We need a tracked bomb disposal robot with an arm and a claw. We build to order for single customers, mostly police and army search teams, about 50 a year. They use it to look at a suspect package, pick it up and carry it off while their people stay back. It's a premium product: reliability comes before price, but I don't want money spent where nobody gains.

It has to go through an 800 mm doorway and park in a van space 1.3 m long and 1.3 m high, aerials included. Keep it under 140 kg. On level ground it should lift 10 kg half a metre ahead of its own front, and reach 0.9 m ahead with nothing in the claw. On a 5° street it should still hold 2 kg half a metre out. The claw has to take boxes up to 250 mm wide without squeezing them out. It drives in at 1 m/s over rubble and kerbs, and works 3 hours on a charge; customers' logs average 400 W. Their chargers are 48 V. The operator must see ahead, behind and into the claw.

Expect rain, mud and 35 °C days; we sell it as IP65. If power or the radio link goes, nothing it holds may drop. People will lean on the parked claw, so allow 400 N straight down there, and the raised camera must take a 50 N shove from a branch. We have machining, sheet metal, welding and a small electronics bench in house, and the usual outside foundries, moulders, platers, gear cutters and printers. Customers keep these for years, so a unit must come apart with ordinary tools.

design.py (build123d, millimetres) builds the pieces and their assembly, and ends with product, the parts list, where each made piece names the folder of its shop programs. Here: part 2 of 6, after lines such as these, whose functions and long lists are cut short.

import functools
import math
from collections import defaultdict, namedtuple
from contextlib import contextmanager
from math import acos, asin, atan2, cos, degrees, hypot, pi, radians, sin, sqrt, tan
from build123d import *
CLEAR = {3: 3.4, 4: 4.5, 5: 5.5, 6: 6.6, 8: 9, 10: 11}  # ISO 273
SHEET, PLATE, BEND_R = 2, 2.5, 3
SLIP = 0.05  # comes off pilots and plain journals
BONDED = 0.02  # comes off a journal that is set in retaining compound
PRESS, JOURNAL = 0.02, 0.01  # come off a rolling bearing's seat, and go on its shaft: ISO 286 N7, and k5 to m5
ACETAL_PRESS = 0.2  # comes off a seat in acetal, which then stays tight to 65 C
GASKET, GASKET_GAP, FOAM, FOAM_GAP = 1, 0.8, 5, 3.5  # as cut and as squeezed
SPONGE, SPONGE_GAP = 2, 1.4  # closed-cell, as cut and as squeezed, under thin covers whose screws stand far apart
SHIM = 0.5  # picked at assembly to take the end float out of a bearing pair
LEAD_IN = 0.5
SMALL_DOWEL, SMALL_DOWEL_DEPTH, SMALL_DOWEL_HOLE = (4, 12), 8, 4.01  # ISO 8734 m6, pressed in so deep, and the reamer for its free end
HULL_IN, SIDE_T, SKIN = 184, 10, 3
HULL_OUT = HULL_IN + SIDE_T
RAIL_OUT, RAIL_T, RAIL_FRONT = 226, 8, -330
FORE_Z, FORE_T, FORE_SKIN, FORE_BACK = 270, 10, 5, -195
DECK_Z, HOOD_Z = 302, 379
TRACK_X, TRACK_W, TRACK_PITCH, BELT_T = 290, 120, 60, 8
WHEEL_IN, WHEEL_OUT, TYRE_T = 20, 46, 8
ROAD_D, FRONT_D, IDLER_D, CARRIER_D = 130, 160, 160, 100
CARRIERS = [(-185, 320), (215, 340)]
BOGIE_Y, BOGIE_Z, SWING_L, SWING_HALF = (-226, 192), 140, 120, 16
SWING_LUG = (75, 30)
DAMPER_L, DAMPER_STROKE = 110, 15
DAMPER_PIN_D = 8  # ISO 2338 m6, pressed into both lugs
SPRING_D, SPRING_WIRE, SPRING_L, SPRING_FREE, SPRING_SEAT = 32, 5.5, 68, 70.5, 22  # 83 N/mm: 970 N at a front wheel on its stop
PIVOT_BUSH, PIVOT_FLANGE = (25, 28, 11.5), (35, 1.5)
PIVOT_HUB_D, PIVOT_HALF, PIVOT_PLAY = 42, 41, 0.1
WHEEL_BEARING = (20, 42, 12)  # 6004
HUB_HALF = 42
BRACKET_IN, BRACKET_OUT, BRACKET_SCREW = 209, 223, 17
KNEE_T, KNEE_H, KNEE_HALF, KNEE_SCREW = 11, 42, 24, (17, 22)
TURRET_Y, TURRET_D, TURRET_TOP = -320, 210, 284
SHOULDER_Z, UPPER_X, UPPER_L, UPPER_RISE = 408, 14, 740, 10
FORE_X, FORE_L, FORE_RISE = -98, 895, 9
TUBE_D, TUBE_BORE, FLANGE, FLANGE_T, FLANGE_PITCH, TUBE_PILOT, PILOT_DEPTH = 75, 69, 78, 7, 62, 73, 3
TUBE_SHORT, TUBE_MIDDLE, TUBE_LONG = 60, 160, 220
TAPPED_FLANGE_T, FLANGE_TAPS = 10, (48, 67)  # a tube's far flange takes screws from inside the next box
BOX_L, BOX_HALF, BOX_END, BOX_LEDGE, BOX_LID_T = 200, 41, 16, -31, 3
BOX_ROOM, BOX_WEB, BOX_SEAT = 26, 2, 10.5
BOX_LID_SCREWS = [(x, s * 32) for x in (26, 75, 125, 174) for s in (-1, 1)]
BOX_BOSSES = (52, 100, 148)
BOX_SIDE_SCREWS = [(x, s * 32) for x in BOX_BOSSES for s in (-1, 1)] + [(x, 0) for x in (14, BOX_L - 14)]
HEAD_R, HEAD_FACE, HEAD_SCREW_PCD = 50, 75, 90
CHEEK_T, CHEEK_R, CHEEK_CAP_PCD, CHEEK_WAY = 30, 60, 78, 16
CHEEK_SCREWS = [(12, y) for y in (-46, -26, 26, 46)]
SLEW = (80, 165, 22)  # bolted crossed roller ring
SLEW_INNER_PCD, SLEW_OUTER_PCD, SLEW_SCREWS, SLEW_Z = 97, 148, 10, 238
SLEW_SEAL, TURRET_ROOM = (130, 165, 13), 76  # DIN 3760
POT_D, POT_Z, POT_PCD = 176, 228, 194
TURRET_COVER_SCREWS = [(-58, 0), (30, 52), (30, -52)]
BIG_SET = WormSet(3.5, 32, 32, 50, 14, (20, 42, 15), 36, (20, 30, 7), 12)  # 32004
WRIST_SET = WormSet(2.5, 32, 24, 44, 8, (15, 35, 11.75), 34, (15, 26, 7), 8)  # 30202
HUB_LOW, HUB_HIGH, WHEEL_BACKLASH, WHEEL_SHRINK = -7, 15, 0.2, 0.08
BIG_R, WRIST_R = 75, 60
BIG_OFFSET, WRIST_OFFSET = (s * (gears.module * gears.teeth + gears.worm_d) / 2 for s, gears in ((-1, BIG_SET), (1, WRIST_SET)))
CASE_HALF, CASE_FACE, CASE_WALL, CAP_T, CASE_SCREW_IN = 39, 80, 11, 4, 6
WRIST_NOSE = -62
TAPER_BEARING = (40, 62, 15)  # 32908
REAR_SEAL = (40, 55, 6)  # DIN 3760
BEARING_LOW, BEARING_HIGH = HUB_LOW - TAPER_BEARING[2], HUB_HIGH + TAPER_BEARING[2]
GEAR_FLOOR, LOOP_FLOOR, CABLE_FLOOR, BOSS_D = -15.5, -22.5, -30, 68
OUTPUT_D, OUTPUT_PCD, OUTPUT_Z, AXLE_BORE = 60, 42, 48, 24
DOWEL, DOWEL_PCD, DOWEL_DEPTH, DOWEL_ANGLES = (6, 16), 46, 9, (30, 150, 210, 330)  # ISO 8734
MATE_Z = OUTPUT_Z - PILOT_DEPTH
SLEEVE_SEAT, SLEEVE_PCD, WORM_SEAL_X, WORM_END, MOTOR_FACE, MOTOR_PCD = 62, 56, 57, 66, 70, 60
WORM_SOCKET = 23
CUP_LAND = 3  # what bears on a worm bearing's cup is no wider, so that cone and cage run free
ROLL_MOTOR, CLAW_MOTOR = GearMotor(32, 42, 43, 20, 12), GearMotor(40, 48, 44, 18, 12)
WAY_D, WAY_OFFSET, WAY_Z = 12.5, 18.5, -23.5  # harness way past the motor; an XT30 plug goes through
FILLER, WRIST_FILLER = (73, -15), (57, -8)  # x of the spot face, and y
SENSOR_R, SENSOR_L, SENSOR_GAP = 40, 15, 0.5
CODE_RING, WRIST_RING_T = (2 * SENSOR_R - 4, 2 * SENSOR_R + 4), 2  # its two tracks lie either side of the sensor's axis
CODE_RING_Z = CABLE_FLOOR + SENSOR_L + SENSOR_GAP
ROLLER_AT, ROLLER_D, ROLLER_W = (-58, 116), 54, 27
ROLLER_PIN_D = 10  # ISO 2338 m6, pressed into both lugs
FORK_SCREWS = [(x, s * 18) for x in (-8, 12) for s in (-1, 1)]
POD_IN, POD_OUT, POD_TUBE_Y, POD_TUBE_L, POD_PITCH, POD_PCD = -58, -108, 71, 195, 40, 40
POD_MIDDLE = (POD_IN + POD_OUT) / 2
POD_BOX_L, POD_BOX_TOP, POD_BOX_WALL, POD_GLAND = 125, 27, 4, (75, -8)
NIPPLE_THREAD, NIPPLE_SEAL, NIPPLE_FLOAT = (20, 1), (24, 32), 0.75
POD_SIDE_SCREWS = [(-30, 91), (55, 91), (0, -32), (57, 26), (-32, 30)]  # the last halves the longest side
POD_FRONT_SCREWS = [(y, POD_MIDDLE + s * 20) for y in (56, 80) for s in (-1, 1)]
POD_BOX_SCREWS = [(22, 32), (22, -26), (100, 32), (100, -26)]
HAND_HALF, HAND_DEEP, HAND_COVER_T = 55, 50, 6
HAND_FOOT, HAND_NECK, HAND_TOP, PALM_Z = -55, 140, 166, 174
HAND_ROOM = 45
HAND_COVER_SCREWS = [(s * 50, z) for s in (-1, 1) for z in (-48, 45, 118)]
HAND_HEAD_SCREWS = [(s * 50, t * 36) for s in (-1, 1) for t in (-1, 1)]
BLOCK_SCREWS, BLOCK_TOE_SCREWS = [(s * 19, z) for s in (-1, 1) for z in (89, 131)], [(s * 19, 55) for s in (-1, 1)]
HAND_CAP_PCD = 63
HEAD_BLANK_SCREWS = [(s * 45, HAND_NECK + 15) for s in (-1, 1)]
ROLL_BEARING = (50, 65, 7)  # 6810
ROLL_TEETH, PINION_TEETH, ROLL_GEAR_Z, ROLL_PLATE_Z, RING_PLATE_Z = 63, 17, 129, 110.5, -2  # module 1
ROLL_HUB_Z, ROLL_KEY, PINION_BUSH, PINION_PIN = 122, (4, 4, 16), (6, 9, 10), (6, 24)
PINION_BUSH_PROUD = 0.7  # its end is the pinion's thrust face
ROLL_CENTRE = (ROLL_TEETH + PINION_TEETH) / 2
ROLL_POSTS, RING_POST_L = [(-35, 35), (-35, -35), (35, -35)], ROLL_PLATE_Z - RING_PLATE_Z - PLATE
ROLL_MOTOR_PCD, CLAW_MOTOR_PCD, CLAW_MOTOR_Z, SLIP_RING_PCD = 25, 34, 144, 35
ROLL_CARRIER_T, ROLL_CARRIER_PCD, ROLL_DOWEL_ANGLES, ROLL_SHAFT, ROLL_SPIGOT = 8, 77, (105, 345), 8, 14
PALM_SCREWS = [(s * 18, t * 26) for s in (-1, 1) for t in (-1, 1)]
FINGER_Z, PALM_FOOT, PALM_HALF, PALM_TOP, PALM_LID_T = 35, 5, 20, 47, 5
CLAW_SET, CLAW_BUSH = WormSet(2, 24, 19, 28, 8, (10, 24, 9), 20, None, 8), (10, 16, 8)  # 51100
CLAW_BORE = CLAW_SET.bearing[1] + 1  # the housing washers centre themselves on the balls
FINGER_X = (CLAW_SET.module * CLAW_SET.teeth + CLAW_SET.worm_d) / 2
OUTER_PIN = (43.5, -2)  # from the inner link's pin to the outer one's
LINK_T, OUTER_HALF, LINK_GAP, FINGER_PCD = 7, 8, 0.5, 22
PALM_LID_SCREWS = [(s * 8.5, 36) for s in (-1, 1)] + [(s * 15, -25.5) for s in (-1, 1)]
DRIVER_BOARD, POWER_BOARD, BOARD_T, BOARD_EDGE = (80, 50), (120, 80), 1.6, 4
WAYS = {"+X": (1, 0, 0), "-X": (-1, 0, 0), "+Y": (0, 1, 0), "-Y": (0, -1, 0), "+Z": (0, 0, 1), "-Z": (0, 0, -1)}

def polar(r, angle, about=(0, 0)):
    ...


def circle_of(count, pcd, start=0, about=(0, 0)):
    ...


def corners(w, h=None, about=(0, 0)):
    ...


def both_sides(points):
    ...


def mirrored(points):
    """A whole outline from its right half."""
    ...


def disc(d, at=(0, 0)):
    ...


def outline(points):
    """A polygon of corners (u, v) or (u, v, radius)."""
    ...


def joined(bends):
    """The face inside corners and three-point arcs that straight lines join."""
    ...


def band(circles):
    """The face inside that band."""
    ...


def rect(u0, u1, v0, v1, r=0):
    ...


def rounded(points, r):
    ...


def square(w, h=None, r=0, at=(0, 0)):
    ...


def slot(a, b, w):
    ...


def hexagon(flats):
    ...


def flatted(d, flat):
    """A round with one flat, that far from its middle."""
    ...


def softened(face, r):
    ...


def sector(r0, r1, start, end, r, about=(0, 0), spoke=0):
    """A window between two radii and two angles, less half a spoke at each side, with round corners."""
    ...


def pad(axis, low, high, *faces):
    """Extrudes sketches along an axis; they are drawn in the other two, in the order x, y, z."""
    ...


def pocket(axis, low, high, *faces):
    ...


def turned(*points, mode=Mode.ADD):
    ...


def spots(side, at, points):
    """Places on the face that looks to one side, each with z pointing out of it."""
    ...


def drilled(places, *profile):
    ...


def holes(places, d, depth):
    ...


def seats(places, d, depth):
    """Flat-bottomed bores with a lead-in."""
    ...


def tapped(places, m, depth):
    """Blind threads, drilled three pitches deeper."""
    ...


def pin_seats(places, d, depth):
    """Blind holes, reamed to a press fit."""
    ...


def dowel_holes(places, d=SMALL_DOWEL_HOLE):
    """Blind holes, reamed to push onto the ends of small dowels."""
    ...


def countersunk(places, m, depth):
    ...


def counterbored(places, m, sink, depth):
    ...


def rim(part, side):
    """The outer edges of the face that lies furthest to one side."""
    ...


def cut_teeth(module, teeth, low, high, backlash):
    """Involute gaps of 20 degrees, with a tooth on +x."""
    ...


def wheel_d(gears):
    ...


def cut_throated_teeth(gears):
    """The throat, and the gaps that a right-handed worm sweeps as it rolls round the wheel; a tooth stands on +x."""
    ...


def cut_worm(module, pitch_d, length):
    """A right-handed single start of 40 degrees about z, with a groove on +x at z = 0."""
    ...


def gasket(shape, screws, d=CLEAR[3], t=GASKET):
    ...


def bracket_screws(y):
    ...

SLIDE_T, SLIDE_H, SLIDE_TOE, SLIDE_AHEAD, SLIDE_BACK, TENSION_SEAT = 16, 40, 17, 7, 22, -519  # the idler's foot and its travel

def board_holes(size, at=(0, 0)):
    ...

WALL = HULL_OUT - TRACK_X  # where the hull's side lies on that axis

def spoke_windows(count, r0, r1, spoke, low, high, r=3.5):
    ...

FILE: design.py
def make_wheel_axle():
    d, collar, end = WHEEL_BEARING[0] + JOURNAL, SWING_HALF - WHEEL_BEARING[2], HUB_HALF - 0.5
    with BuildPart() as part:
        turned((0, -end), (d - SLIP, -end, 1), (d - SLIP, -SWING_HALF), (d, -SWING_HALF), (d, -collar), (25, -collar), (25, collar), (d, collar), (d, SWING_HALF), (d - SLIP, SWING_HALF), (d - SLIP, end, 1), (0, end))
        tapped(spots("+Z", end, [(0, 0)]) + spots("-Z", -end, [(0, 0)]), 6, 14)
    return part.part


def twin_wheel(d, spokes):
    bore, seat = WHEEL_BEARING[1] - ACETAL_PRESS, HUB_HALF - WHEEL_BEARING[2]
    half = [(54, WHEEL_IN), (d, WHEEL_IN), (d, WHEEL_OUT, 1.5), (bore, WHEEL_OUT, 1), (bore, seat), (36, seat)]
    with BuildPart() as part:
        turned(*half, *((p[0], -p[1], *p[2:]) for p in reversed(half)))
        for s in (-1, 1):
            spoke_windows(spokes, 28, d / 2 - 6, 6, s * WHEEL_IN, s * WHEEL_OUT, 4.5)
    return part.part


def make_idler():
    return twin_wheel(IDLER_D, 8)


def make_carrier_roller():
    return twin_wheel(CARRIER_D, 6)


STUB = [(26, -HUB_HALF), (WHEEL_BEARING[0] - 0.03, -HUB_HALF), (WHEEL_BEARING[0] - 0.03, HUB_HALF, 1), (0, HUB_HALF)]


def make_idler_axle():
    with BuildPart() as part:
        turned((0, WALL + SLIP), (46, WALL + SLIP, LEAD_IN), (46, WALL + SLIDE_T - SLIP, LEAD_IN), (26, WALL + SLIDE_T - SLIP), *STUB)
        pocket("Z", WALL, WALL + SLIDE_T, *(rect(-30, 30, s * (SLIDE_H / 2 - SLIP), s * 30) for s in (-1, 1)))
        pocket("Z", WALL, WALL + SLIDE_T, rect(-30, -SLIDE_TOE, -30, 30))
        tapped(spots("-X", -SLIDE_TOE, [(0, WALL + SLIDE_T / 2)]), 8, 32)
        tapped(spots("+Z", HUB_HALF, [(0, 0)]), 6, 14)
    return part.part


def make_carrier_axle():
    foot = BRACKET_OUT - TRACK_X
    with BuildPart() as part:
        turned((0, foot - 4.5), (20 - SLIP, foot - 4.5, LEAD_IN), (20 - SLIP, foot), (26, foot), *STUB)
        tapped(spots("-Z", foot - 4.5, [(0, 0)]), 8, 18)
        tapped(spots("+Z", HUB_HALF, [(0, 0)]), 6, 14)
    return part.part


def carrier_bracket(height):
    with BuildPart() as part:
        half = (BRACKET_OUT - BRACKET_IN) / 2
        pad("X", -half, half, band([(-24, 0, 0), (24, 0, 0), (20, 13, 4), (0, height, 15), (-20, 13, 4)]))
        seats(spots("+X", half, [(0, height)]), 20, 5)
        countersunk(spots("-X", -half, [(0, height)]), 8, 2 * half)
        tapped(spots("-Z", 0, [(0, s * BRACKET_SCREW) for s in (-1, 1)]), 6, 11)
    return part.part


def make_low_bracket():
    return carrier_bracket(CARRIERS[0][1] - DECK_Z)


def make_high_bracket():
    return carrier_bracket(CARRIERS[1][1] - DECK_Z)


def make_rail_knee():
    """Under each carrier bracket, it leads the roller's overhung load into the side plate."""
    reach = RAIL_OUT - HULL_OUT
    with BuildPart() as part:
        pad("Y", -KNEE_HALF, KNEE_HALF, outline([(0, 0), (0, -KNEE_H), (KNEE_T, -KNEE_H), (KNEE_T, -RAIL_T), (reach, -RAIL_T), (reach, 0)]))
        pocket("Z", -KNEE_H, 0, rect(0, KNEE_T + 1, -11, 11))  # lets the hood's screw through
        holes(spots("+Z", 0, [(x - HULL_OUT, y) for x, y in bracket_screws(0)]), CLEAR[6], RAIL_T)
        holes(spots("-X", 0, [(s * KNEE_SCREW[0], -KNEE_SCREW[1]) for s in (-1, 1)]), CLEAR[6], KNEE_T)
    return part.part


HUB_ENDS = (PIVOT_PLAY + PIVOT_FLANGE[1], PIVOT_HALF - PIVOT_PLAY - PIVOT_FLANGE[1])


def make_swing_arm():
    """Its hub stands to one side, with a flanged bush in each end, so that two arms cross on one pivot."""
    with BuildPart() as part:
        pad("Z", -SWING_HALF, SWING_HALF, band([(0, 0, 32), (SWING_L, 0, 26), (*SWING_LUG, 11)]))
        pad("Z", SWING_HALF, HUB_ENDS[1], disc(PIVOT_HUB_D))
        pocket("Z", -SWING_HALF, HUB_ENDS[0], outline([(-40, -45), (15, -45), (38, -10, 20), (38, 45), (-40, 45)]))
        pocket("Z", -SWING_HALF, SWING_HALF, rect(43, 93, -22, 12, 8.5))
        pocket("Y", 17, 45, rect(SWING_LUG[0] - 22, SWING_LUG[0] + 18, -6.2, 6.2, 4.5))
        seats(spots("-Z", HUB_ENDS[0], [(0, 0)]) + spots("+Z", HUB_ENDS[1], [(0, 0)]), PIVOT_BUSH[1], PIVOT_HALF / 2)
        seats(spots("+Z", SWING_HALF, [(SWING_L, 0)]) + spots("-Z", -SWING_HALF, [(SWING_L, 0)]), WHEEL_BEARING[1] - PRESS, WHEEL_BEARING[2])
        holes(spots("+Z", SWING_HALF, [(SWING_L, 0)]), 36, 2 * SWING_HALF)
        holes(spots("+Z", SWING_HALF, [SWING_LUG]), DAMPER_PIN_D - PRESS, 2 * SWING_HALF)
    return part.part


POST_FOOT = [(0, WALL - 4.5), (20 - SLIP, WALL - 4.5, LEAD_IN), (20 - SLIP, WALL)]
POST_END = 30


def make_pivot_post():
    d, end = PIVOT_BUSH[0] - SLIP, PIVOT_HALF
    with BuildPart() as part:
        turned(*POST_FOOT, (44, WALL), (44, WALL + 10), (30, WALL + 10), (30, -end - 4), (PIVOT_HUB_D, -end - 4), (PIVOT_HUB_D, -end), (d, -end), (d, end, 1), (0, end))
        tapped(spots("-Z", WALL - 4.5, [(0, 0)]), 10, 23)
        tapped(spots("+Z", end, [(0, 0)]), 8, 16)
    return part.part


def make_spring_post():
    with BuildPart() as part:
        turned(*POST_FOOT, (36, WALL), (36, WALL + 10, 2), (24, WALL + 10), (24, -6.2), (14 - SLIP, -6.2), (14 - SLIP, POST_END - 3, 1), (0, POST_END - 3))
        tapped(spots("-Z", WALL - 4.5, [(0, 0)]), 10, 23)
        tapped(spots("+Z", POST_END - 3, [(0, 0)]), 8, 16)
    return part.part


def make_post_cap():
    with BuildPart() as part:
        turned((14, 6.2, LEAD_IN), (36, 6.2, 1), (36, POST_END, 3), (CLEAR[8], POST_END), (CLEAR[8], POST_END - 3), (14, POST_END - 3))
    return part.part


def make_spring():
    return ring(SPRING_D - 2 * SPRING_WIRE, SPRING_D, SPRING_L)


PISTON_Z = 60


def make_damper_body():
    """Drawn fully out, from the lower eye."""
    collar = SPRING_SEAT + SPRING_L
    with BuildPart() as part:
        turned((8.1, PISTON_Z - 8), (20, PISTON_Z - 8), (20, collar), (SPRING_D, collar), (SPRING_D, collar + 1.8), (11, collar + 1.8), (11, DAMPER_L - 9), (0, DAMPER_L - 9), (0, PISTON_Z + 6 + DAMPER_STROKE), (16.1, PISTON_Z + 6 + DAMPER_STROKE), (16.1, PISTON_Z), (8.1, PISTON_Z))
        pad("X", -6, 6, disc(24, (0, DAMPER_L)) - disc(14, (0, DAMPER_L)))
    return part.part


def make_damper_seat():
    with BuildPart() as part:
        pad("Z", SPRING_SEAT - 3, SPRING_SEAT, disc(SPRING_D) - slot((0, 0), (SPRING_D, 0), 8.1))
    return part.part


def make_damper_rod():
    with BuildPart() as part:
        turned((0, 6), (11.5, 6), (11.5, SPRING_SEAT - 3), (8, SPRING_SEAT - 3), (8, PISTON_Z), (16, PISTON_Z), (16, PISTON_Z + 6), (0, PISTON_Z + 6))
        pad("X", -6, 6, disc(18) - disc(8 + SLIP))
    return part.part


# ---- Worm units


def cap_screws(r):
    return circle_of(10, 2 * (r - CASE_SCREW_IN), 18)


def cover_screws(r):
    return circle_of(6, 2 * (r - CASE_SCREW_IN))


def toward_wheel(offset, points):
    """Places (y, z) round a worm's axis, from their distances toward the wheel and along the joint."""
    return [(offset - u * offset / abs(offset), z) for u, z in points]


SLEEVE_SCREWS = [polar(SLEEVE_PCD / 2, angle) for angle in (20, 70, 200, 250)]


def tube_face(side, at, centre, pilot=TUBE_PILOT, pitch=FLANGE_PITCH, m=6, depth=PILOT_DEPTH):
    seats(spots(side, at, [centre]), pilot, depth)
    tapped(spots(side, at, corners(pitch, about=centre)), m, 2 * m)


def dowels(start=0):
    return [polar(DOWEL_PCD / 2, start + angle) for angle in DOWEL_ANGLES]


def output_face(place, depth, start=0):
    """Takes the head of a joint axle: six screws clamp it, four dowels carry its torque."""
    seats([place], OUTPUT_D, PILOT_DEPTH)
    holes([place], AXLE_BORE, depth)
    holes([place * Pos(*p) for p in circle_of(6, OUTPUT_PCD, start)], CLEAR[8], depth)
    holes([place * Pos(*p) for p in dowels(start)], DOWEL[0] + 0.1, depth)


def case_features(r, offset, gears, filler, way_end):
    """A sealed room for the gears and their grease, and behind its wall a dry one for the harness's slack."""
    room, bore, far = 2 * (r - CASE_WALL), TAPER_BEARING[1] - PRESS, SLEEVE_SEAT + gears.span + gears.bearing[2]
    top, worm_bore = spots("+Z", CASE_HALF, [(0, 0)]), spots("+X", SLEEVE_SEAT, [(offset, 0)])
    seats(top, room, CASE_HALF - GEAR_FLOOR)
    pad("Z", GEAR_FLOOR, HUB_LOW - 2, disc(BOSS_D))
    seats(spots("+Z", HUB_LOW - 2, [(0, 0)]), bore, TAPER_BEARING[2] - 2)
    pocket("Z", -CASE_HALF, CABLE_FLOOR, disc(room))
    pocket("Z", CABLE_FLOOR, LOOP_FLOOR, sector(BOSS_D / 2 + 1, room / 2, -160, 160, 6.5))
    seats(spots("-Z", CABLE_FLOOR, [(0, 0)]), REAR_SEAL[1], BEARING_LOW - CABLE_FLOOR)
    tube_face("+X", CASE_FACE, (offset, 0), depth=CASE_FACE - SLEEVE_SEAT)
    seats(worm_bore, gears.bearing[1], far)  # H7: both cups slide in by hand
    holes(worm_bore, gears.bearing[1] - 2 * CUP_LAND, far + 2)
    tapped(spots("+X", SLEEVE_SEAT, toward_wheel(offset, SLEEVE_SCREWS)), 5, 10)
    holes(spots("+X", SLEEVE_SEAT, toward_wheel(offset, [(WAY_OFFSET, WAY_Z)])), WAY_D, SLEEVE_SEAT - way_end)
    holes(spots("+X", CASE_FACE, [(filler[1], 0)]), 15, CASE_FACE - filler[0])
    holes(spots("+X", filler[0], [(filler[1], 0)]), 10, 14)
    holes(spots("-Z", CABLE_FLOOR, [(-SENSOR_R, 0)]), 10, SENSOR_L)
    tapped(spots("+Z", CASE_HALF, cap_screws(r)), 4, 12.5)
    tapped(spots("-Z", -CASE_HALF, cover_screws(r)), 3, 7)


def make_gear_case():
    low, high = BIG_OFFSET - FLANGE / 2, BIG_OFFSET + FLANGE / 2
    with BuildPart() as part:
        pad("Z", -CASE_HALF, CASE_HALF, band([(0, 0, BIG_R), (-48, -87, 10), (50, low + 30, 30), (CASE_FACE, low, 0), (CASE_FACE, high, 0)]))
        case_features(BIG_R, BIG_OFFSET, BIG_SET, FILLER, 8)
    return part.part


WRIST_TOP = WRIST_OFFSET + FLANGE / 2
BEZEL_SCREWS = circle_of(12, 43, 15)
LEAD_X = WRIST_NOSE + 7

def make_wrist_case():
    with BuildPart() as part:
        pad("Z", -CASE_HALF, CASE_HALF, band([(0, 0, WRIST_R), (CASE_FACE, WRIST_TOP - FLANGE, 0), (CASE_FACE, WRIST_TOP, 0), (-20, WRIST_TOP, 0), (WRIST_NOSE, 79, 0), (WRIST_NOSE, 20, 0)]))
        case_features(WRIST_R, WRIST_OFFSET, WRIST_SET, WRIST_FILLER, 24)
        pocket("Z", -CASE_HALF, -23, rounded([(-44, 50), (-22, 63), (24, 63), (45, 47), (45, 86), (-19, 86), (-44, 79)], 4.5))
        holes(spots("+X", SLEEVE_SEAT, [(WRIST_OFFSET + 19.5, 19.5)]), 15, 43)
        seats(spots("-X", WRIST_NOSE, [(WRIST_OFFSET, 0)]), 34, 12)
        tapped(spots("-X", WRIST_NOSE, [(WRIST_OFFSET + y, z) for y, z in BEZEL_SCREWS]), 3, 7)
        holes(spots("-Z", -CASE_HALF, [(LEAD_X, WRIST_OFFSET)]), 4.5, 24)
        tapped(spots("+Y", WRIST_TOP, FORK_SCREWS), 5, 10)
    return part.part


def case_cap(r):
    top, under, bore, room = CASE_HALF + CAP_T, CASE_HALF + SHIM, TAPER_BEARING[1] - PRESS, 2 * (r - CASE_WALL) - SLIP
    with BuildPart() as part:
        turned((bore, HUB_HIGH + 2, LEAD_IN), (72, HUB_HIGH + 2), (72, 31), (82, 31), (82, 36), (room, 36, LEAD_IN), (room, under), (2 * r, under), (2 * r, top, 1), (75, top, LEAD_IN), (75, top - 8), (bore, top - 8), (bore, BEARING_HIGH + 3), (bore - 6, BEARING_HIGH + 3), (bore - 6, BEARING_HIGH), (bore, BEARING_HIGH))
        countersunk(spots("+Z", top, cap_screws(r)), 4, CAP_T)
    return part.part


def cap_shim(r):
    """Under the cap's flange: it passes over the wheel, so it is changed with no fit undone."""
    return gasket(disc(2 * r) - disc(2 * (r - CASE_WALL) + 0.5), cap_screws(r), CLEAR[4], SHIM)


def make_axle_shim():
    return cap_shim(BIG_R)


def make_wrist_shim():
    return cap_shim(WRIST_R)


def make_case_cap():
    return case_cap(BIG_R)


def make_wrist_cap():
    return case_cap(WRIST_R)


def cover(shape, screws, ways=(), t=SHEET):
    """A sheet cover on z = 0, with countersunk M3 holes."""
    with BuildPart() as part:
        pad("Z", 0, t, shape)
        countersunk(spots("+Z", t, screws), 3, t)
        for d, points in ways:
            holes(spots("+Z", t, points), d, t)
    return part.part


def make_case_cover():
    return cover(disc(2 * BIG_R - 2), cover_screws(BIG_R))


def make_case_gasket():
    return gasket(disc(2 * BIG_R - 2) - disc(2 * (BIG_R - CASE_WALL)), cover_screws(BIG_R))


def make_wrist_cover():
    """Closes the wrist case and carries the pod."""
    face = -CASE_HALF - 3
    with BuildPart() as part:
        turned((24, -CASE_HALF, 2), (2 * WRIST_R - 2, -CASE_HALF), (2 * WRIST_R - 2, face), (56, face), (56, POD_IN), (30 - SLIP, POD_IN), (30 - SLIP, POD_IN - 3, LEAD_IN), (24, POD_IN - 3, LEAD_IN))
        countersunk(spots("-Z", face, cover_screws(WRIST_R)), 3, 3)
        tapped(spots("-Z", POD_IN, circle_of(4, POD_PCD, 45)), 4, 10)
    return part.part


KEY, KEY_Z = (12, 8, 22), (HUB_LOW + HUB_HIGH) / 2  # DIN 6885 B: square ends, so that it bears over the whole hub


def make_joint_axle():
    """The seal's land on its head runs out into the weather, so it is plunge-ground and hard chromed."""
    d = TAPER_BEARING[0] + JOURNAL
    with BuildPart() as part:
        turned((AXLE_BORE, -31, 4), (d, -31, 1), (d, BEARING_LOW - 1.85), (37.5, BEARING_LOW - 1.85), (37.5, BEARING_LOW), (d, BEARING_LOW), (d, BEARING_HIGH), (46.5, BEARING_HIGH), (46.5, BEARING_HIGH + 0.7), (54, BEARING_HIGH + 0.7), (54, 34), (OUTPUT_D - SLIP, 34, 1), (OUTPUT_D - SLIP, OUTPUT_Z, LEAD_IN), (AXLE_BORE, OUTPUT_Z, 2))
        for s in (-1, 1):
            pocket("X", s * 15, s * 21, slot((0, HUB_LOW), (0, HUB_HIGH), KEY[0]))
        tapped(spots("+Z", OUTPUT_Z, circle_of(6, OUTPUT_PCD)), 8, 12)
        pin_seats(spots("+Z", OUTPUT_Z, dowels()), DOWEL[0], DOWEL_DEPTH)
    return part.part


def make_axle_spacer():
    """Stands in for a taper bearing on the turret's axle, which the slewing ring alone locates."""
    return ring(TAPER_BEARING[0] + 0.1, 46.5, TAPER_BEARING[2], LEAD_IN)


# Worms and wheels come as matched sets from a gear cutter, with ends and bores finished: the worm case-hardened and ground, the
# wheel of aluminium bronze CuAl10Fe5Ni5 and throated, so that they touch along lines. Mean flank pressure and root shear by
# ISO/TS 14521, in MPa at rated and peak torque, where 1500 hours allow 1030 and 128:
#   shoulder 674 and 712, 61 and 68; elbow 570 and 651, 44 and 57; wrist 425 and 601, 32 and 63; fingers 613 and 775, 36 and 58


def worm_wheel(gears, under, over):
    """Shrunk onto its axle, so that friction shares the torque with the two keys. under, over: its faces between rim and hub."""
    bore, tip = TAPER_BEARING[0] - WHEEL_SHRINK, wheel_d(gears)
    with BuildPart() as part:
        turned((bore, HUB_LOW, LEAD_IN), (46.5, HUB_LOW), (50.5, HUB_LOW + 2), *under, (tip, -gears.rim_half), (tip, gears.rim_half), *over, (56, HUB_HIGH - 2), (50.5, HUB_HIGH - 2), (46.5, HUB_HIGH), (bore, HUB_HIGH, LEAD_IN))
        pocket("Z", HUB_LOW, HUB_HIGH, square(TAPER_BEARING[0] + 6.6, KEY[0]))
        cut_throated_teeth(gears)
    return part.part


def make_worm_wheel():
    """A collar centres the code ring on the sensor's circle."""
    face, inner, pilot = HUB_LOW + 2, BOSS_D + 2, CODE_RING[0] - SLIP
    collar = [(inner, face), (inner, HUB_LOW), (pilot, HUB_LOW, LEAD_IN), (pilot, face)]
    return worm_wheel(BIG_SET, [*collar, (90, face), (90, -BIG_SET.rim_half)], [(90, BIG_SET.rim_half), (90, 2), (56, 2)])


def make_wrist_wheel():
    """A collar carries the code ring under the worm, on the sensor's circle."""
    face, seat, inner, pilot = -WRIST_SET.rim_half, CODE_RING_Z + WRIST_RING_T, BOSS_D + 2, CODE_RING[0] - SLIP
    collar = [(inner, face), (inner, CODE_RING_Z), (pilot, CODE_RING_Z), (pilot, seat), (CODE_RING[0] + 2, seat), (CODE_RING[0] + 2, face)]
    return worm_wheel(WRIST_SET, [(64, HUB_LOW + 2), (64, face), *collar], [(56, -face)])


def worm_middle(gears):
    """A worm's blank between its bearings."""
    neck, tip = gears.worm_d - 2.5 * gears.module - 0.2, gears.worm_d + 2 * gears.module
    half = [(tip, gears.worm_l / 2), (neck, gears.worm_l / 2), (neck, gears.span)]
    return [(d, -z) for d, z in reversed(half)] + half


def joint_worm(gears):
    """The gear motor's shaft plugs into its near end; its far end slides into the bearing as the worm is screwed past the wheel."""
    d, far = gears.bearing[0], gears.span + gears.bearing[2]
    with BuildPart() as part:
        turned((0, -far), (d - BONDED, -far, 1), (d - BONDED, -gears.span), *worm_middle(gears), (d + JOURNAL, gears.span), (d + JOURNAL, WORM_END, 1), (0, WORM_END))
        pocket("Z", WORM_END - WORM_SOCKET, WORM_END, hexagon(gears.flats + SLIP))
        drilled(spots("+Z", WORM_END, [(0, 0)]), (1.25 * gears.flats, 0), (0, -0.625 * gears.flats))
        cut_worm(gears.module, gears.worm_d, gears.worm_l)
    return part.part


def make_worm():
    return joint_worm(BIG_SET)


def make_wrist_worm():
    return joint_worm(WRIST_SET)


def make_worm_shim():
    """Bears on the cup alone."""
    return ring(BIG_SET.bearing[1] - 2 * CUP_LAND, BIG_SET.bearing[1] - 0.2, SHIM)


def bearing_sleeve(gears, hand):
    """Takes the worm's thrust over a shim, holds its seal and carries the motor, which comes off with the gear room shut."""
    d, bore, nose = gears.bearing[1] - SLIP, gears.seal[1], gears.span + gears.bearing[2] + SHIM
    with BuildPart() as part:
        turned((d - 2 * CUP_LAND, nose), (d, nose, LEAD_IN), (d, SLEEVE_SEAT), (71, SLEEVE_SEAT), (71, MOTOR_FACE), (bore, MOTOR_FACE, LEAD_IN), (bore, WORM_SEAL_X), (bore - 4, WORM_SEAL_X), (bore - 4, WORM_SEAL_X - 2), (d - 2 * CUP_LAND, WORM_SEAL_X - 2))
        pocket("Z", SLEEVE_SEAT, MOTOR_FACE, slot((WAY_OFFSET, hand * WAY_Z), (2 * WAY_OFFSET, 2 * hand * WAY_Z), WAY_D + 1))
        countersunk(spots("+Z", MOTOR_FACE, [(u, hand * z) for u, z in SLEEVE_SCREWS]), 5, MOTOR_FACE - SLEEVE_SEAT)
        holes(spots("+Z", MOTOR_FACE, circle_of(4, MOTOR_PCD)), 4, MOTOR_FACE - SLEEVE_SEAT)
    return part.part


def make_bearing_sleeve():
    return bearing_sleeve(BIG_SET, 1)


def make_wrist_sleeve():
    return bearing_sleeve(WRIST_SET, -1)


# ---- Turret, with z as on the robot


def make_turret_pot():
    with BuildPart() as part:
        turned((84, POT_Z), (2 * BIG_R + SLIP, POT_Z), (2 * BIG_R + SLIP, POT_Z - 2.5, LEAD_IN), (POT_D - 0.2, POT_Z - 2.5, 1), (POT_D - 0.2, FORE_Z), (TURRET_D, FORE_Z), (TURRET_D, FORE_Z + 4, LEAD_IN), (SLEW[1], FORE_Z + 4, 1), (SLEW[1], SLEW_Z), (128, SLEW_Z), (128, POT_Z + 3), (84, POT_Z + 3))
        countersunk(spots("+Z", FORE_Z + 4, circle_of(8, POT_PCD, 22.5)), 5, 4)
        countersunk(spots("+Z", SLEW_Z, [(-y, x) for x, y in cap_screws(BIG_R)]), 4, SLEW_Z - POT_Z)
        holes(spots("+Z", SLEW_Z, circle_of(SLEW_SCREWS, SLEW_OUTER_PCD, 18)), 5, SLEW_Z - POT_Z)
        pocket("Z", POT_Z - 3, POT_Z, *(disc(13, p) for p in circle_of(SLEW_SCREWS, SLEW_OUTER_PCD - 4, 18)))
    return part.part


CHEEK_X, TURRET_UNDER, TURRET_FLOOR = UPPER_X + MATE_Z, FORE_Z + 4.5, POT_Z + 15
TURRET_MATE, SLEW_SINK = POT_Z - CASE_HALF - CAP_T + MATE_Z, 14


def make_turret_plate():
    seat = SLEW_Z + SLEW[2]
    with BuildPart() as part:
        turned((0, TURRET_MATE), (SLEW[0] - SLIP, TURRET_MATE, 1), (SLEW[0] - SLIP, seat), (112, seat), (112, seat + 1), (SLEW_SEAL[0], seat + 1, 1), (SLEW_SEAL[0], TURRET_UNDER), (TURRET_D, TURRET_UNDER), (TURRET_D, TURRET_TOP, 1), (TURRET_ROOM, TURRET_TOP), (TURRET_ROOM, seat + 5), (62, seat + 5), (62, TURRET_FLOOR), (0, TURRET_FLOOR))
        output_face(spots("-Z", TURRET_MATE, [(0, 0)])[0], 14, 90)
        counterbored(spots("+Z", TURRET_TOP, circle_of(SLEW_SCREWS, SLEW_INNER_PCD, 18)), 5, SLEW_SINK, TURRET_TOP - seat)
        countersunk(spots("-Z", TURRET_UNDER, [(CHEEK_X + x, y) for x, y in CHEEK_SCREWS]), 8, 10)
        pocket("Z", TURRET_UNDER + 2, TURRET_TOP, slot((20, 0), (CHEEK_X + CHEEK_WAY - 2, 0), 19))  # harness way
        pocket("Z", TURRET_UNDER, TURRET_TOP - SKIN, *(sector(68, 99, a, a + 64, 8.5, spoke=6) for a in range(52, 300, 64)))
        tapped(spots("+Z", TURRET_TOP, TURRET_COVER_SCREWS), 3, 7)
    return part.part


def make_turret_cover():
    """Lies in sealant, which also shuts the seam to the cheek over the harness way."""
    return cover(flatted(136, CHEEK_X - 0.1), TURRET_COVER_SCREWS)


CHEEK_FOOT, CHEEK_FLOOR, CHEEK_LEDGE = TURRET_TOP - SHOULDER_Z, 13, CHEEK_T - 3 - GASKET_GAP


def make_cheek():
    """Carries the shoulder axle; drawn about that axis, from its inner face."""
    with BuildPart() as part:
        pad("X", 0, CHEEK_T, band([(0, 0, CHEEK_R), (-54, CHEEK_FOOT - 20, 0), (54, CHEEK_FOOT - 20, 0)]))
        fillet(rim(part, "+X"), 10)
        pocket("X", 0, CHEEK_T, rect(-70, 70, CHEEK_FOOT - 30, CHEEK_FOOT))
        output_face(spots("-X", 0, [(0, 0)])[0], CHEEK_T)
        pocket("X", CHEEK_FLOOR, CHEEK_T, disc(66))
        pocket("X", CHEEK_LEDGE, CHEEK_T, disc(90))
        pocket("X", CHEEK_T - 11, CHEEK_T, *(square(28, 44, 5.5, (s * 23, -80)) for s in (-1, 1)))
        for s in (-1, 1):
            pocket("Y", s * 53, s * CHEEK_R, rect(6, 18, -98, -45, 3.5))
        pocket("X", 0, 15, *(square(36, 58, 8.5, (s * 28, -69)) for s in (-1, 1)))
        pocket("Z", CHEEK_FOOT, CHEEK_FOOT + 18, rect(3, CHEEK_WAY + 8, -9.5, 9.5, 4.5))  # harness way
        holes(spots("-Z", CHEEK_FOOT, [(CHEEK_WAY, 0)]), WAY_D + 1, -CHEEK_FOOT - 27)
        pocket("X", CHEEK_FLOOR - 5, CHEEK_FLOOR, slot((0, -8), (0, -28.5), 8.5))
        tapped(spots("+X", CHEEK_LEDGE, circle_of(4, CHEEK_CAP_PCD, 45)), 3, 7)  # on the diagonals, clear of the harness way
        tapped(spots("-Z", CHEEK_FOOT, CHEEK_SCREWS), 8, 18)
    return part.part


def make_cheek_cap():
    with BuildPart() as part:
        turned((0, -5), (65.5, -5, LEAD_IN), (65.5, 0), (89.6, 0), (89.6, 3), (60, 3), (54, 0), (0, 0))
        holes(spots("+Z", 0, [(0, 0)]), 6, 5)  # for a puller; a screw closes it
        countersunk(spots("+Z", 3, circle_of(4, CHEEK_CAP_PCD, 45)), 3, 3)
    return part.part


def make_cheek_gasket():
    return gasket(disc(89) - disc(66), circle_of(4, CHEEK_CAP_PCD, 45))


# ---- Links


def flanged_tube(length, d=TUBE_D, bore=TUBE_BORE, flange=FLANGE, ends=(FLANGE_T, TAPPED_FLANGE_T), pitch=FLANGE_PITCH, pilot=TUBE_PILOT, m=6, taps=FLANGE_TAPS):
    """A straight driver reaches the near flange's screws through the plain holes of the far one."""
    over = round(flange * 4 / 3)
    near, far = ([(d, t), (over, t), (over, 0), (pilot - SLIP, 0), (pilot - SLIP, -2.5, LEAD_IN), (bore, -2.5)] for t in ends)
    with BuildPart() as part:
        turned(*near, *((p[0], length - p[1], *p[2:]) for p in reversed(far)))
        pocket("Z", 0, length, disc(over + 10) - square(flange))
        holes(spots("+Z", length, corners(pitch)), CLEAR[m], length)
        if taps:
            holes(spots("+Z", length, corners(*reversed(taps))), m, ends[1])
    return part.part


def make_short_tube():
    return flanged_tube(TUBE_SHORT)


def make_shoulder_tube():
    return flanged_tube(TUBE_MIDDLE)


def make_long_tube():
    return flanged_tube(TUBE_LONG)


BOX_BOARDS = (BOX_L / 2 - 41, BOX_L / 2 + 41)
BOX_WINDOW = rect(BOX_END - 3, BOX_L - BOX_END + 3, -BOX_ROOM, BOX_ROOM, 8.5)
BOX_LID, BOX_SIDE = rect(8, BOX_L - 8, -37.5, 37.5, 3), rect(6, BOX_L - 6, -37.5, 37.5, 6)
BAY_EDGE = [(19, 6, 3), (BOX_SEAT, 6, 4.5), (BOX_SEAT, 34, 4.5), *((x + u, y, r) for x in BOX_BOSSES for u, y, r in mirrored([(-6, 34, 4.5), (-6, 27.5, 1.5)])), (BOX_L - 19, 34, 4.5)]
BOX_BAY = outline([*BAY_EDGE, *((x, -y, r) for x, y, r in reversed(BAY_EDGE))])
GLAND_AT = (FORE_L - CASE_FACE - POD_TUBE_L - POD_GLAND[0] - HEAD_FACE - 2 * TUBE_SHORT - BOX_L, POD_TUBE_Y + POD_GLAND[1] - WRIST_OFFSET)
WEB_HOLES = [GLAND_AT, (BOX_L - GLAND_AT[0], GLAND_AT[1])]


def make_driver_box():
    """A web behind each side cover carries the torsion. The near tube's screws sit in the bays outside the webs, and are driven through the far wall."""
    with BuildPart() as part:
        pad("X", 0, BOX_L, square(2 * BOX_HALF, r=3))
        pocket("Y", BOX_LEDGE, BOX_HALF, BOX_WINDOW)
        pocket("Y", 3 - BOX_HALF, BOX_LEDGE, *(square(*size, 8.5, (x, 0)) for x in BOX_BOARDS for size in ((62, 2 * BOX_ROOM), (DRIVER_BOARD[0], 34))))  # a board lies on its corners
        for s in (-1, 1):
            pocket("Z", s * (BOX_ROOM + BOX_WEB), s * BOX_HALF, BOX_BAY)
        holes(spots("+Z", BOX_HALF, WEB_HOLES), 22, 2 * BOX_HALF)
        seats(spots("-X", 0, [(0, 0)]), TUBE_PILOT, PILOT_DEPTH)
        holes(spots("-X", 0, corners(*FLANGE_TAPS)), CLEAR[6], BOX_SEAT)
        tube_face("+X", BOX_L, (0, 0))
        holes(spots("+X", BOX_L, corners(*FLANGE_TAPS)), 6.2, 19)
        holes(spots("-X", 0, [(0, 0)]) + spots("+X", BOX_L, [(0, 0)]), 50, BOX_END + 4)
        holes(spots("+Y", BOX_HALF, BOX_LID_SCREWS), 3, 7)
        tapped(spots("+Z", BOX_HALF, BOX_SIDE_SCREWS) + spots("-Z", -BOX_HALF, BOX_SIDE_SCREWS), 3, 7)
        holes(spots("-Y", -BOX_HALF, [p for x in BOX_BOARDS for p in board_holes(DRIVER_BOARD, (x, 0))]), 3, BOX_HALF + BOX_LEDGE)
    return part.part


def make_box_lid():
    return cover(BOX_LID, BOX_LID_SCREWS, t=BOX_LID_T)


def make_lid_gasket():
    return gasket(BOX_LID - BOX_WINDOW, BOX_LID_SCREWS)


def make_box_gasket():
    return gasket(BOX_SIDE - BOX_BAY, BOX_SIDE_SCREWS)


def make_box_cover():
    return cover(BOX_SIDE, BOX_SIDE_SCREWS)


def make_gland_cover():
    return cover(BOX_SIDE, BOX_SIDE_SCREWS, [(NIPPLE_THREAD[0] + 0.4, [GLAND_AT])])


HEAD_MATE = FORE_X - UPPER_X + MATE_Z
HEAD_ROOM = band([(0, 0, 40), (56, -17, 11), (56, 17, 11)])
HEAD_COVER = band([(0, 0, HEAD_R - 0.5), (66, -32, 6), (66, 32, 6)])


def make_forearm_head():
    with BuildPart() as part:
        pad("Z", -CASE_HALF, CASE_HALF, band([(0, 0, HEAD_R), (HEAD_FACE, -FLANGE / 2, 0), (HEAD_FACE, FLANGE / 2, 0)]))
        pad("Z", HEAD_MATE, -CASE_HALF, disc(84))
        pocket("Z", HEAD_MATE + 13, CASE_HALF, disc(68))
        pocket("Z", 8 - CASE_HALF, CASE_HALF, HEAD_ROOM)
        output_face(spots("-Z", HEAD_MATE, [(0, 0)])[0], 14)
        tube_face("+X", HEAD_FACE, (0, 0))
        holes(spots("+X", HEAD_FACE, [(0, 0)]), 40, 20)
        tapped(spots("+Z", CASE_HALF, HEAD_SCREWS), 3, 7)
    return part.part


HEAD_SCREWS = [polar(HEAD_SCREW_PCD / 2, a) for a in (70, 145, 215, 290)] + [(52, s * 35) for s in (-1, 1)]


def make_head_cover():
    return cover(HEAD_COVER, HEAD_SCREWS)


def make_head_gasket():
    return gasket(HEAD_COVER - HEAD_ROOM, HEAD_SCREWS)


POD_TOP = POD_TUBE_Y + 26
POD_SHAPE = band([(0, 0, 38), (CASE_FACE, POD_TUBE_Y - 26, 0), (CASE_FACE, POD_TOP, 0), (-38, POD_TOP, 0)])
POD_ROOM = band([(0, 0, 27), (63, 62, 8.5), (63, 78, 8.5), (-18.5, 78, 8.5)])
POD_LEAD = (-12, WRIST_OFFSET)


def make_pod_housing():
    with BuildPart() as part:
        pad("Z", POD_OUT, POD_IN, POD_SHAPE)
        pocket("Z", POD_OUT, POD_IN - 4, POD_ROOM)
        seats(spots("+Z", POD_IN, [(0, 0)]), 30, 4)
        holes(spots("+Z", POD_IN, circle_of(4, POD_PCD, 45) + [POD_LEAD]), CLEAR[4], 4)
        tube_face("+X", CASE_FACE, (POD_TUBE_Y, POD_MIDDLE), 46, POD_PITCH, 4)
        holes(spots("+X", CASE_FACE, [(POD_TUBE_Y, POD_MIDDLE)]), 24, 16)
        tapped(spots("-Z", POD_OUT, POD_SIDE_SCREWS) + spots("-X", -38, POD_FRONT_SCREWS), 3, 7)
    return part.part


def make_pod_cover():
    return cover(Rot(180, 0, 0) * POD_SHAPE, [(x, -y) for x, y in POD_SIDE_SCREWS])


def make_pod_gasket():
    return gasket(Rot(180, 0, 0) * (POD_SHAPE - POD_ROOM), [(x, -y) for x, y in POD_SIDE_SCREWS], t=SPONGE)


def make_pod_front():
    return cover(rect(0, POD_TOP, -25, 25, 1), [(y, z - POD_MIDDLE) for y, z in POD_FRONT_SCREWS])


def make_pod_tube():
    return flanged_tube(POD_TUBE_L, 48, 42, 50, (5, 5), POD_PITCH, 46, 4, None)


POD_BOX_SHAPE = outline([(0, -32, 2), (POD_BOX_L, -32, 22), (POD_BOX_L, 38, 22), (0, 38, 2)])
POD_BOX_ROOM = rect(13, POD_BOX_L - 6, -21.5, 27.5, 12) + rect(30, 92, -27.5, 33.5, 8.5)


def make_pod_box():
    with BuildPart() as part:
        pad("Z", -25, POD_BOX_TOP, POD_BOX_SHAPE)
        pocket("Z", -25, POD_BOX_TOP - POD_BOX_WALL, POD_BOX_ROOM)
        tube_face("-X", 0, (0, 0), 46, POD_PITCH, 4)
        holes(spots("-X", 0, [(0, 0)]), 24, 20)
        holes(spots("+Z", POD_BOX_TOP, [POD_GLAND]), NIPPLE_THREAD[0] + 2 * NIPPLE_FLOAT, POD_BOX_WALL)
        tapped(spots("-Z", -25, POD_BOX_SCREWS), 3, 7)
    return part.part


def make_pod_box_cover():
    return cover(Rot(180, 0, 0) * POD_BOX_SHAPE, [(x, -y) for x, y in POD_BOX_SCREWS])


def make_pod_box_gasket():
    return gasket(Rot(180, 0, 0) * (POD_BOX_SHAPE - POD_BOX_ROOM), [(x, -y) for x, y in POD_BOX_SCREWS])


NIPPLE_HALF = (-POD_MIDDLE - POD_BOX_TOP - BOX_HALF - GASKET_GAP - SHEET) / 2


def make_pod_nipple():
    """A nut at each end draws its wall onto a step, which alone sets the seal's squeeze. The pod's wide hole takes up the arm's tolerances."""
    d, (step_d, flats), seat, end = NIPPLE_THREAD[0], NIPPLE_SEAL, NIPPLE_HALF - GASKET_GAP, NIPPLE_HALF + 9.5
    half = [(35, seat), (step_d, seat), (step_d, NIPPLE_HALF), (d, NIPPLE_HALF), (d, end, 0.7), (15, end, LEAD_IN)]
    with BuildPart() as part:
        turned(*half, *((p[0], -p[1], *p[2:]) for p in reversed(half)))
        pocket("Z", -seat, seat, *(rect(-20, 20, s * flats / 2, s * 20) for s in (-1, 1)))
    return part.part


def make_roller_fork():
    with BuildPart() as part:
        pad("Z", -36, 36, band([(*ROLLER_AT, 10), (-20, WRIST_TOP, 0), (22, WRIST_TOP, 0), (22, WRIST_TOP + 8, 0)]))
        pocket("Z", -ROLLER_W - 0.6, ROLLER_W + 0.6, rect(-80, 30, WRIST_TOP + 7, 140), rect(-80, -20, WRIST_TOP, 140))
        holes(spots("+Y", WRIST_TOP + 7, FORK_SCREWS), CLEAR[5], 7)
        holes(spots("+Z", 36, [ROLLER_AT]), ROLLER_PIN_D - PRESS, 72)
    return part.part


def make_camera_bezel():
    return cover(disc(52), BEZEL_SCREWS, [(32, [(0, 0)])])


def make_bezel_gasket():
    return gasket(disc(52) - disc(31.6), BEZEL_SCREWS)


# ---- Hand

HAND_FRONT, CLAW_END = HAND_COVER_T - HAND_DEEP, CLAW_SET.span + CLAW_SET.bearing[2]
ROLL_MOTOR_AT, ROLL_KEY_Z, PINION_PIN_Z = polar(ROLL_CENTRE, 45), (ROLL_HUB_Z + HAND_NECK) / 2, ROLL_GEAR_Z + 1
ROLL_DOWELS = [polar(ROLL_CARRIER_PCD / 2, angle) for angle in ROLL_DOWEL_ANGLES]


def make_hand_body():
    with BuildPart() as part:
        pad("X", -HAND_HALF, HAND_HALF, outline([(HAND_FRONT, HAND_FOOT), (30, HAND_FOOT, 10), (HAND_DEEP, -35, 10), (HAND_DEEP, HAND_NECK), (HAND_FRONT, HAND_NECK)]))
        pocket("Y", HAND_FRONT, HAND_ROOM, rect(-HAND_ROOM, HAND_ROOM, -34, HAND_NECK + 20, 10.5))
        pocket("Y", HAND_FRONT, 26, rect(-HAND_ROOM, HAND_ROOM, HAND_FOOT + 4, 0, 10.5))
        output_face(spots("-X", -HAND_HALF, [(0, 0)])[0], 11)
        holes(spots("+X", HAND_HALF, [(0, 0)]), 55, 11)
        holes(spots("+X", HAND_HALF, circle_of(6, HAND_CAP_PCD)), 3, 10.5)
        ribs = [[(-33, 44), (-33, 120), (0, 82)], [(43, 44), (10, 82), (43, 120)], [(-28, 125), (5, 88), (38, 125)], [(-28, 39), (38, 39), (5, 76)]]
        for s in (-1, 1):
            pocket("X", s * (HAND_HALF - 5), s * HAND_HALF, *(rounded(rib, 3.5) for rib in ribs))
        tapped(spots("-Y", HAND_FRONT, HAND_COVER_SCREWS), 3, 7)
        tapped(spots("+Z", HAND_NECK, HAND_HEAD_SCREWS), 4, 10)
    return part.part


def make_hand_cover():
    rows, columns = (-42, 6, 48, 88, 126), (-45, -24, 24, 45)
    with BuildPart() as part:
        pad("Y", -HAND_DEEP, HAND_FRONT, rect(-HAND_HALF, HAND_HALF, HAND_FOOT, HAND_NECK, 2))
        pocket("Y", -HAND_DEEP, 2 - HAND_DEEP, *(rect(a + 1.5, b - 1.5, c + 1.5, d - 1.5, 3.5) for a, b in zip(columns, columns[1:]) for c, d in zip(rows, rows[1:]) if a + b or c < 48))
        counterbored(spots("-Y", -HAND_DEEP, HAND_COVER_SCREWS), 3, 3, HAND_COVER_T)
        holes(spots("-Y", -HAND_DEEP, BLOCK_SCREWS + BLOCK_TOE_SCREWS + BLANK_SCREWS), 3, HAND_COVER_T)
    return part.part


BLANK_SCREWS = [(x, -16) for x in (-11, 0, 11)]


def make_tool_block():
    """Blanks off the mount for a disruptor or a sensor."""
    with BuildPart() as part:
        pad("X", -24, 24, outline([(-HAND_DEEP, 48), (-HAND_DEEP, 137), (-HAND_DEEP - 10, 137), (-HAND_DEEP - 10, 72), (-HAND_DEEP - 2, 48)]))
        counterbored(spots("-Y", -HAND_DEEP - 10, BLOCK_SCREWS), 3, 3.5, 10)
        counterbored(spots("-Y", -HAND_DEEP - 10, BLOCK_TOE_SCREWS), 3, 7.5, 10)
    return part.part


def make_hand_cap():
    return cover(disc(73), circle_of(6, HAND_CAP_PCD))


def make_hand_gasket():
    return gasket(disc(73) - disc(55), circle_of(6, HAND_CAP_PCD))

def make_hand_head():
    with BuildPart() as part:
        pad("Z", HAND_NECK, HAND_TOP, square(2 * HAND_HALF, 2 * HAND_DEEP, 9))
        fillet(rim(part, "+Z"), 8)
        seats(spots("+Z", HAND_TOP, [(0, 0)]) + spots("-Z", HAND_NECK, [(0, 0)]), ROLL_BEARING[1] - PRESS, ROLL_BEARING[2])
        holes(spots("+Z", HAND_TOP, [(0, 0)]), 60, 30)
        arch = [[(-42, HAND_NECK + 3)], [(42, HAND_NECK + 3)], [(42, HAND_NECK + 11), (0, HAND_NECK + 17), (-42, HAND_NECK + 11)]]
        pocket("Y", -HAND_DEEP, 1 - HAND_DEEP, softened(joined(arch), 2.5))
        pocket("Z", HAND_NECK + 12, HAND_TOP, *(slot((x, y), (x * 1.3, y), 9) for x, y in HAND_HEAD_SCREWS))
        holes(spots("-Z", HAND_NECK, HAND_HEAD_SCREWS), CLEAR[4], 12)
        tapped(spots("-Z", HAND_NECK, circle_of(4, ROLL_CARRIER_PCD)), 4, 12)
        pin_seats(spots("-Z", HAND_NECK, [ROLL_MOTOR_AT]), PINION_PIN[0], PINION_PIN_Z + PINION_PIN[1] - HAND_NECK)
        pin_seats(spots("-Z", HAND_NECK, ROLL_DOWELS), SMALL_DOWEL[0], SMALL_DOWEL_DEPTH)
        tapped(spots("-Y", -HAND_DEEP, HEAD_BLANK_SCREWS), 3, 7)
        pocket("Z", HAND_NECK, HAND_TOP - 6, *(square(16, 16, 4.5, p) for p in corners(68, 66)[:3]))
    return part.part


CLAW_MOTOR_SINK = PALM_Z - CLAW_MOTOR_Z - 11


def make_roll_spindle():
    d, end, flank = ROLL_BEARING[0], ROLL_HUB_Z - 5, (ROLL_KEY[2] - ROLL_KEY[0]) / 2
    pilot, top = CLAW_BORE - SLIP, PALM_Z + FINGER_Z - CLAW_END - SHIM
    with BuildPart() as part:
        turned((41, end, LEAD_IN), (d - SLIP, end, LEAD_IN), (d - SLIP, ROLL_HUB_Z - 2.15), (47, ROLL_HUB_Z - 2.15), (47, ROLL_HUB_Z), (d - SLIP, ROLL_HUB_Z), (d - SLIP, HAND_NECK), (d + JOURNAL, HAND_NECK), (d + JOURNAL, HAND_TOP), (54, HAND_TOP), (54, HAND_TOP + 1), (76, HAND_TOP + 1), (76, PALM_Z), (pilot, PALM_Z), (pilot, top, LEAD_IN), (CLAW_BUSH[1], top, LEAD_IN), (CLAW_BUSH[1], CLAW_MOTOR_Z + 2.5), (22, CLAW_MOTOR_Z + 2.5), (22, CLAW_MOTOR_Z, LEAD_IN), (41, CLAW_MOTOR_Z))
        for s in (-1, 1):
            pocket("X", s * 22.5, s * 26, slot((0, ROLL_KEY_Z - flank), (0, ROLL_KEY_Z + flank), ROLL_KEY[0]))
        counterbored(spots("+Z", PALM_Z, circle_of(4, CLAW_MOTOR_PCD, 45)), 3, CLAW_MOTOR_SINK, PALM_Z - CLAW_MOTOR_Z)
        holes(spots("+Z", PALM_Z, PALM_SCREWS), 4, PALM_Z - HAND_TOP)
    return part.part


def make_roll_gear():
    bore, foot = ROLL_BEARING[0], ROLL_HUB_Z - ROLL_GEAR_Z
    with BuildPart() as part:
        turned((bore, foot, LEAD_IN), (59, foot, LEAD_IN), (59, 0), (ROLL_TEETH + 2, 0), (ROLL_TEETH + 2, 10), (54.5, 10), (54.5, 11), (bore, 11, LEAD_IN))
        pocket("Z", foot, 11, square(bore + 3.6, ROLL_KEY[0]))  # two DIN 6885 keyways, small for the spindle's thin wall
        cut_teeth(1, ROLL_TEETH, 0, 10, 0.06)
    return part.part


def make_roll_pinion():
    """Runs on a fixed pin, by a bush right under its teeth. The gear motor's shaft floats in it, and its flat gives only torque."""
    foot = ROLL_PLATE_Z + 2.5 - ROLL_GEAR_Z
    with BuildPart() as part:
        turned((0, foot), (13, foot, LEAD_IN), (13, 0), (PINION_TEETH + 2, 0), (PINION_TEETH + 2, 10), (0, 10))
        pocket("Z", foot, 10, flatted(ROLL_SHAFT + SLIP, ROLL_SHAFT / 2 - 1 + SLIP / 2))
        seats(spots("+Z", 10, [(0, 0)]), PINION_BUSH[1] - PRESS, PINION_BUSH[2] - PINION_BUSH_PROUD)
        cut_teeth(1, PINION_TEETH, 0, 10, 0.06)
    return part.part


PINION_JOURNAL = (PINION_BUSH[0] - SLIP, HAND_NECK - PINION_PIN_Z)


def make_pinion_pin():
    """Pressed into the hand's head; what stands out is ground to run in the pinion's bush."""
    (d, length), (journal, reach) = PINION_PIN, PINION_JOURNAL
    with BuildPart() as part:
        turned((0, 0), (journal, 0, LEAD_IN), (journal, reach), (d, reach), (d, length, LEAD_IN), (0, length))
    return part.part


def make_roll_carrier():
    """Holds the roll motor under the hand's head, and walls in the gears. Two dowels and the motor's spigot put its shaft on the pin's axis."""
    top = HAND_NECK - ROLL_PLATE_Z
    with BuildPart() as part:
        pad("Z", 0, ROLL_CARRIER_T, square(87, r=6))
        pad("Z", ROLL_CARRIER_T, top, sector(33.5, 43, 72, 378, 3))
        holes(spots("-Z", 0, [(0, 0)]), 58, ROLL_CARRIER_T)
        holes(spots("-Z", 0, [ROLL_MOTOR_AT]), ROLL_SPIGOT, ROLL_CARRIER_T)
        dowel_holes(spots("+Z", top, ROLL_DOWELS))
        holes(spots("-Z", 0, ROLL_POSTS), 4, ROLL_CARRIER_T)
        holes(spots("-Z", 0, circle_of(4, ROLL_CARRIER_PCD)), CLEAR[4], top)
        countersunk(spots("+Z", ROLL_CARRIER_T, circle_of(3, ROLL_MOTOR_PCD, 45, ROLL_MOTOR_AT)), 3, ROLL_CARRIER_T)
    return part.part


def make_slip_ring_plate():
    return cover(disc(45) + [slot((0, 0), p, 12) for p in ROLL_POSTS], [], [(22.4, [(0, 0)]), (CLEAR[4], ROLL_POSTS), (3, circle_of(3, SLIP_RING_PCD))], PLATE)


LEAD_ROOM = 12


def make_slip_ring_driver():
    """Sits on the claw drive's tail and turns the slip ring's rotor, whose leads are plugged into that tail through its windows."""
    with BuildPart() as part:
        turned((7.9, -LEAD_ROOM - 4, LEAD_IN), (44, -LEAD_ROOM - 4, 1), (44, 8), (CLAW_MOTOR.d - ACETAL_PRESS, 8, LEAD_IN), (CLAW_MOTOR.d - ACETAL_PRESS, 0), (36, 0), (36, -LEAD_ROOM), (7.9, -LEAD_ROOM))
        pocket("X", -22, 22, slot((-5, -LEAD_ROOM / 2), (5, -LEAD_ROOM / 2), 9))
    return part.part


# ---- Claw

OUTER_AT = (FINGER_X + OUTER_PIN[0], OUTER_PIN[1])
PALM_BASE = PALM_FOOT - FINGER_Z
PALM_SHAPE = band(mirrored([(40, 0, -PALM_BASE), (*OUTER_AT, 14), (28, PALM_TOP - 4, 4)]))
PALM_FRONT = PALM_LID_T - PALM_HALF
FINGER_CLOCK = 1.75 * 360 / CLAW_SET.teeth
FINGER_SCREWS = circle_of(4, FINGER_PCD, -FINGER_CLOCK)
FINGER_DOWELS = circle_of(4, FINGER_PCD, 45 - FINGER_CLOCK)  # in both hubs; a finger's peak of 80 N m shears them with 72 MPa
FINGER_DOWEL_HOLE = 4.05  # the plates' reamer, which lets them go over all four dowels of a bought wheel
PIN_D, PIN_CAP_D, PIN_CAP_T = 10, 22, 3


def pin_holes(side, points):
    places = spots(side, PALM_HALF * WAYS[side][1], points)
    holes(places, PIN_CAP_D + 0.5, PIN_CAP_T + 0.1)
    holes(places, PIN_D, 2 * PALM_HALF)


def make_palm():
    with BuildPart() as part:
        pad("Y", PALM_FRONT, PALM_HALF, PALM_SHAPE)
        pad("Z", -FINGER_Z, PALM_BASE, disc(76))
        pocket("Y", PALM_FRONT, CLAW_SET.rim_half + 0.2, *(disc(wheel_d(CLAW_SET) + 2, p) for p in both_sides([(FINGER_X, 0)])))
        seats(spots("+Y", PALM_HALF, both_sides([(FINGER_X, 0)])), 34, 14)
        pocket("Y", -OUTER_HALF - 0.2, OUTER_HALF + 0.2, *(square(40, 100, at=(s * 84, 0)) for s in (-1, 1)))
        seats(spots("-Z", -FINGER_Z, [(0, 0)]), CLAW_BORE, FINGER_Z + CLAW_END)
        holes(spots("-Z", -FINGER_Z, [(0, 0)]), CLAW_BUSH[1], FINGER_Z + CLAW_END + SHIM + CLAW_BUSH[2])
        holes(spots("-Z", -FINGER_Z, PALM_SCREWS), CLEAR[4], PALM_FOOT)
        pin_holes("+Y", both_sides([OUTER_AT]))
        tapped(spots("-Y", PALM_FRONT, PALM_LID_SCREWS), 3, 7)
    return part.part


def make_palm_lid():
    with BuildPart() as part:
        pad("Y", -PALM_HALF, PALM_FRONT, PALM_SHAPE)
        seats(spots("-Y", -PALM_HALF, both_sides([(FINGER_X, 0)])), 34, PALM_LID_T)
        pin_holes("-Y", both_sides([OUTER_AT]))
        countersunk(spots("-Y", -PALM_HALF, PALM_LID_SCREWS), 3, PALM_LID_T)
    return part.part


CLAW_TAIL, CLAW_COUPLING_L = CLAW_END + CLAW_BUSH[2] + 1, 24
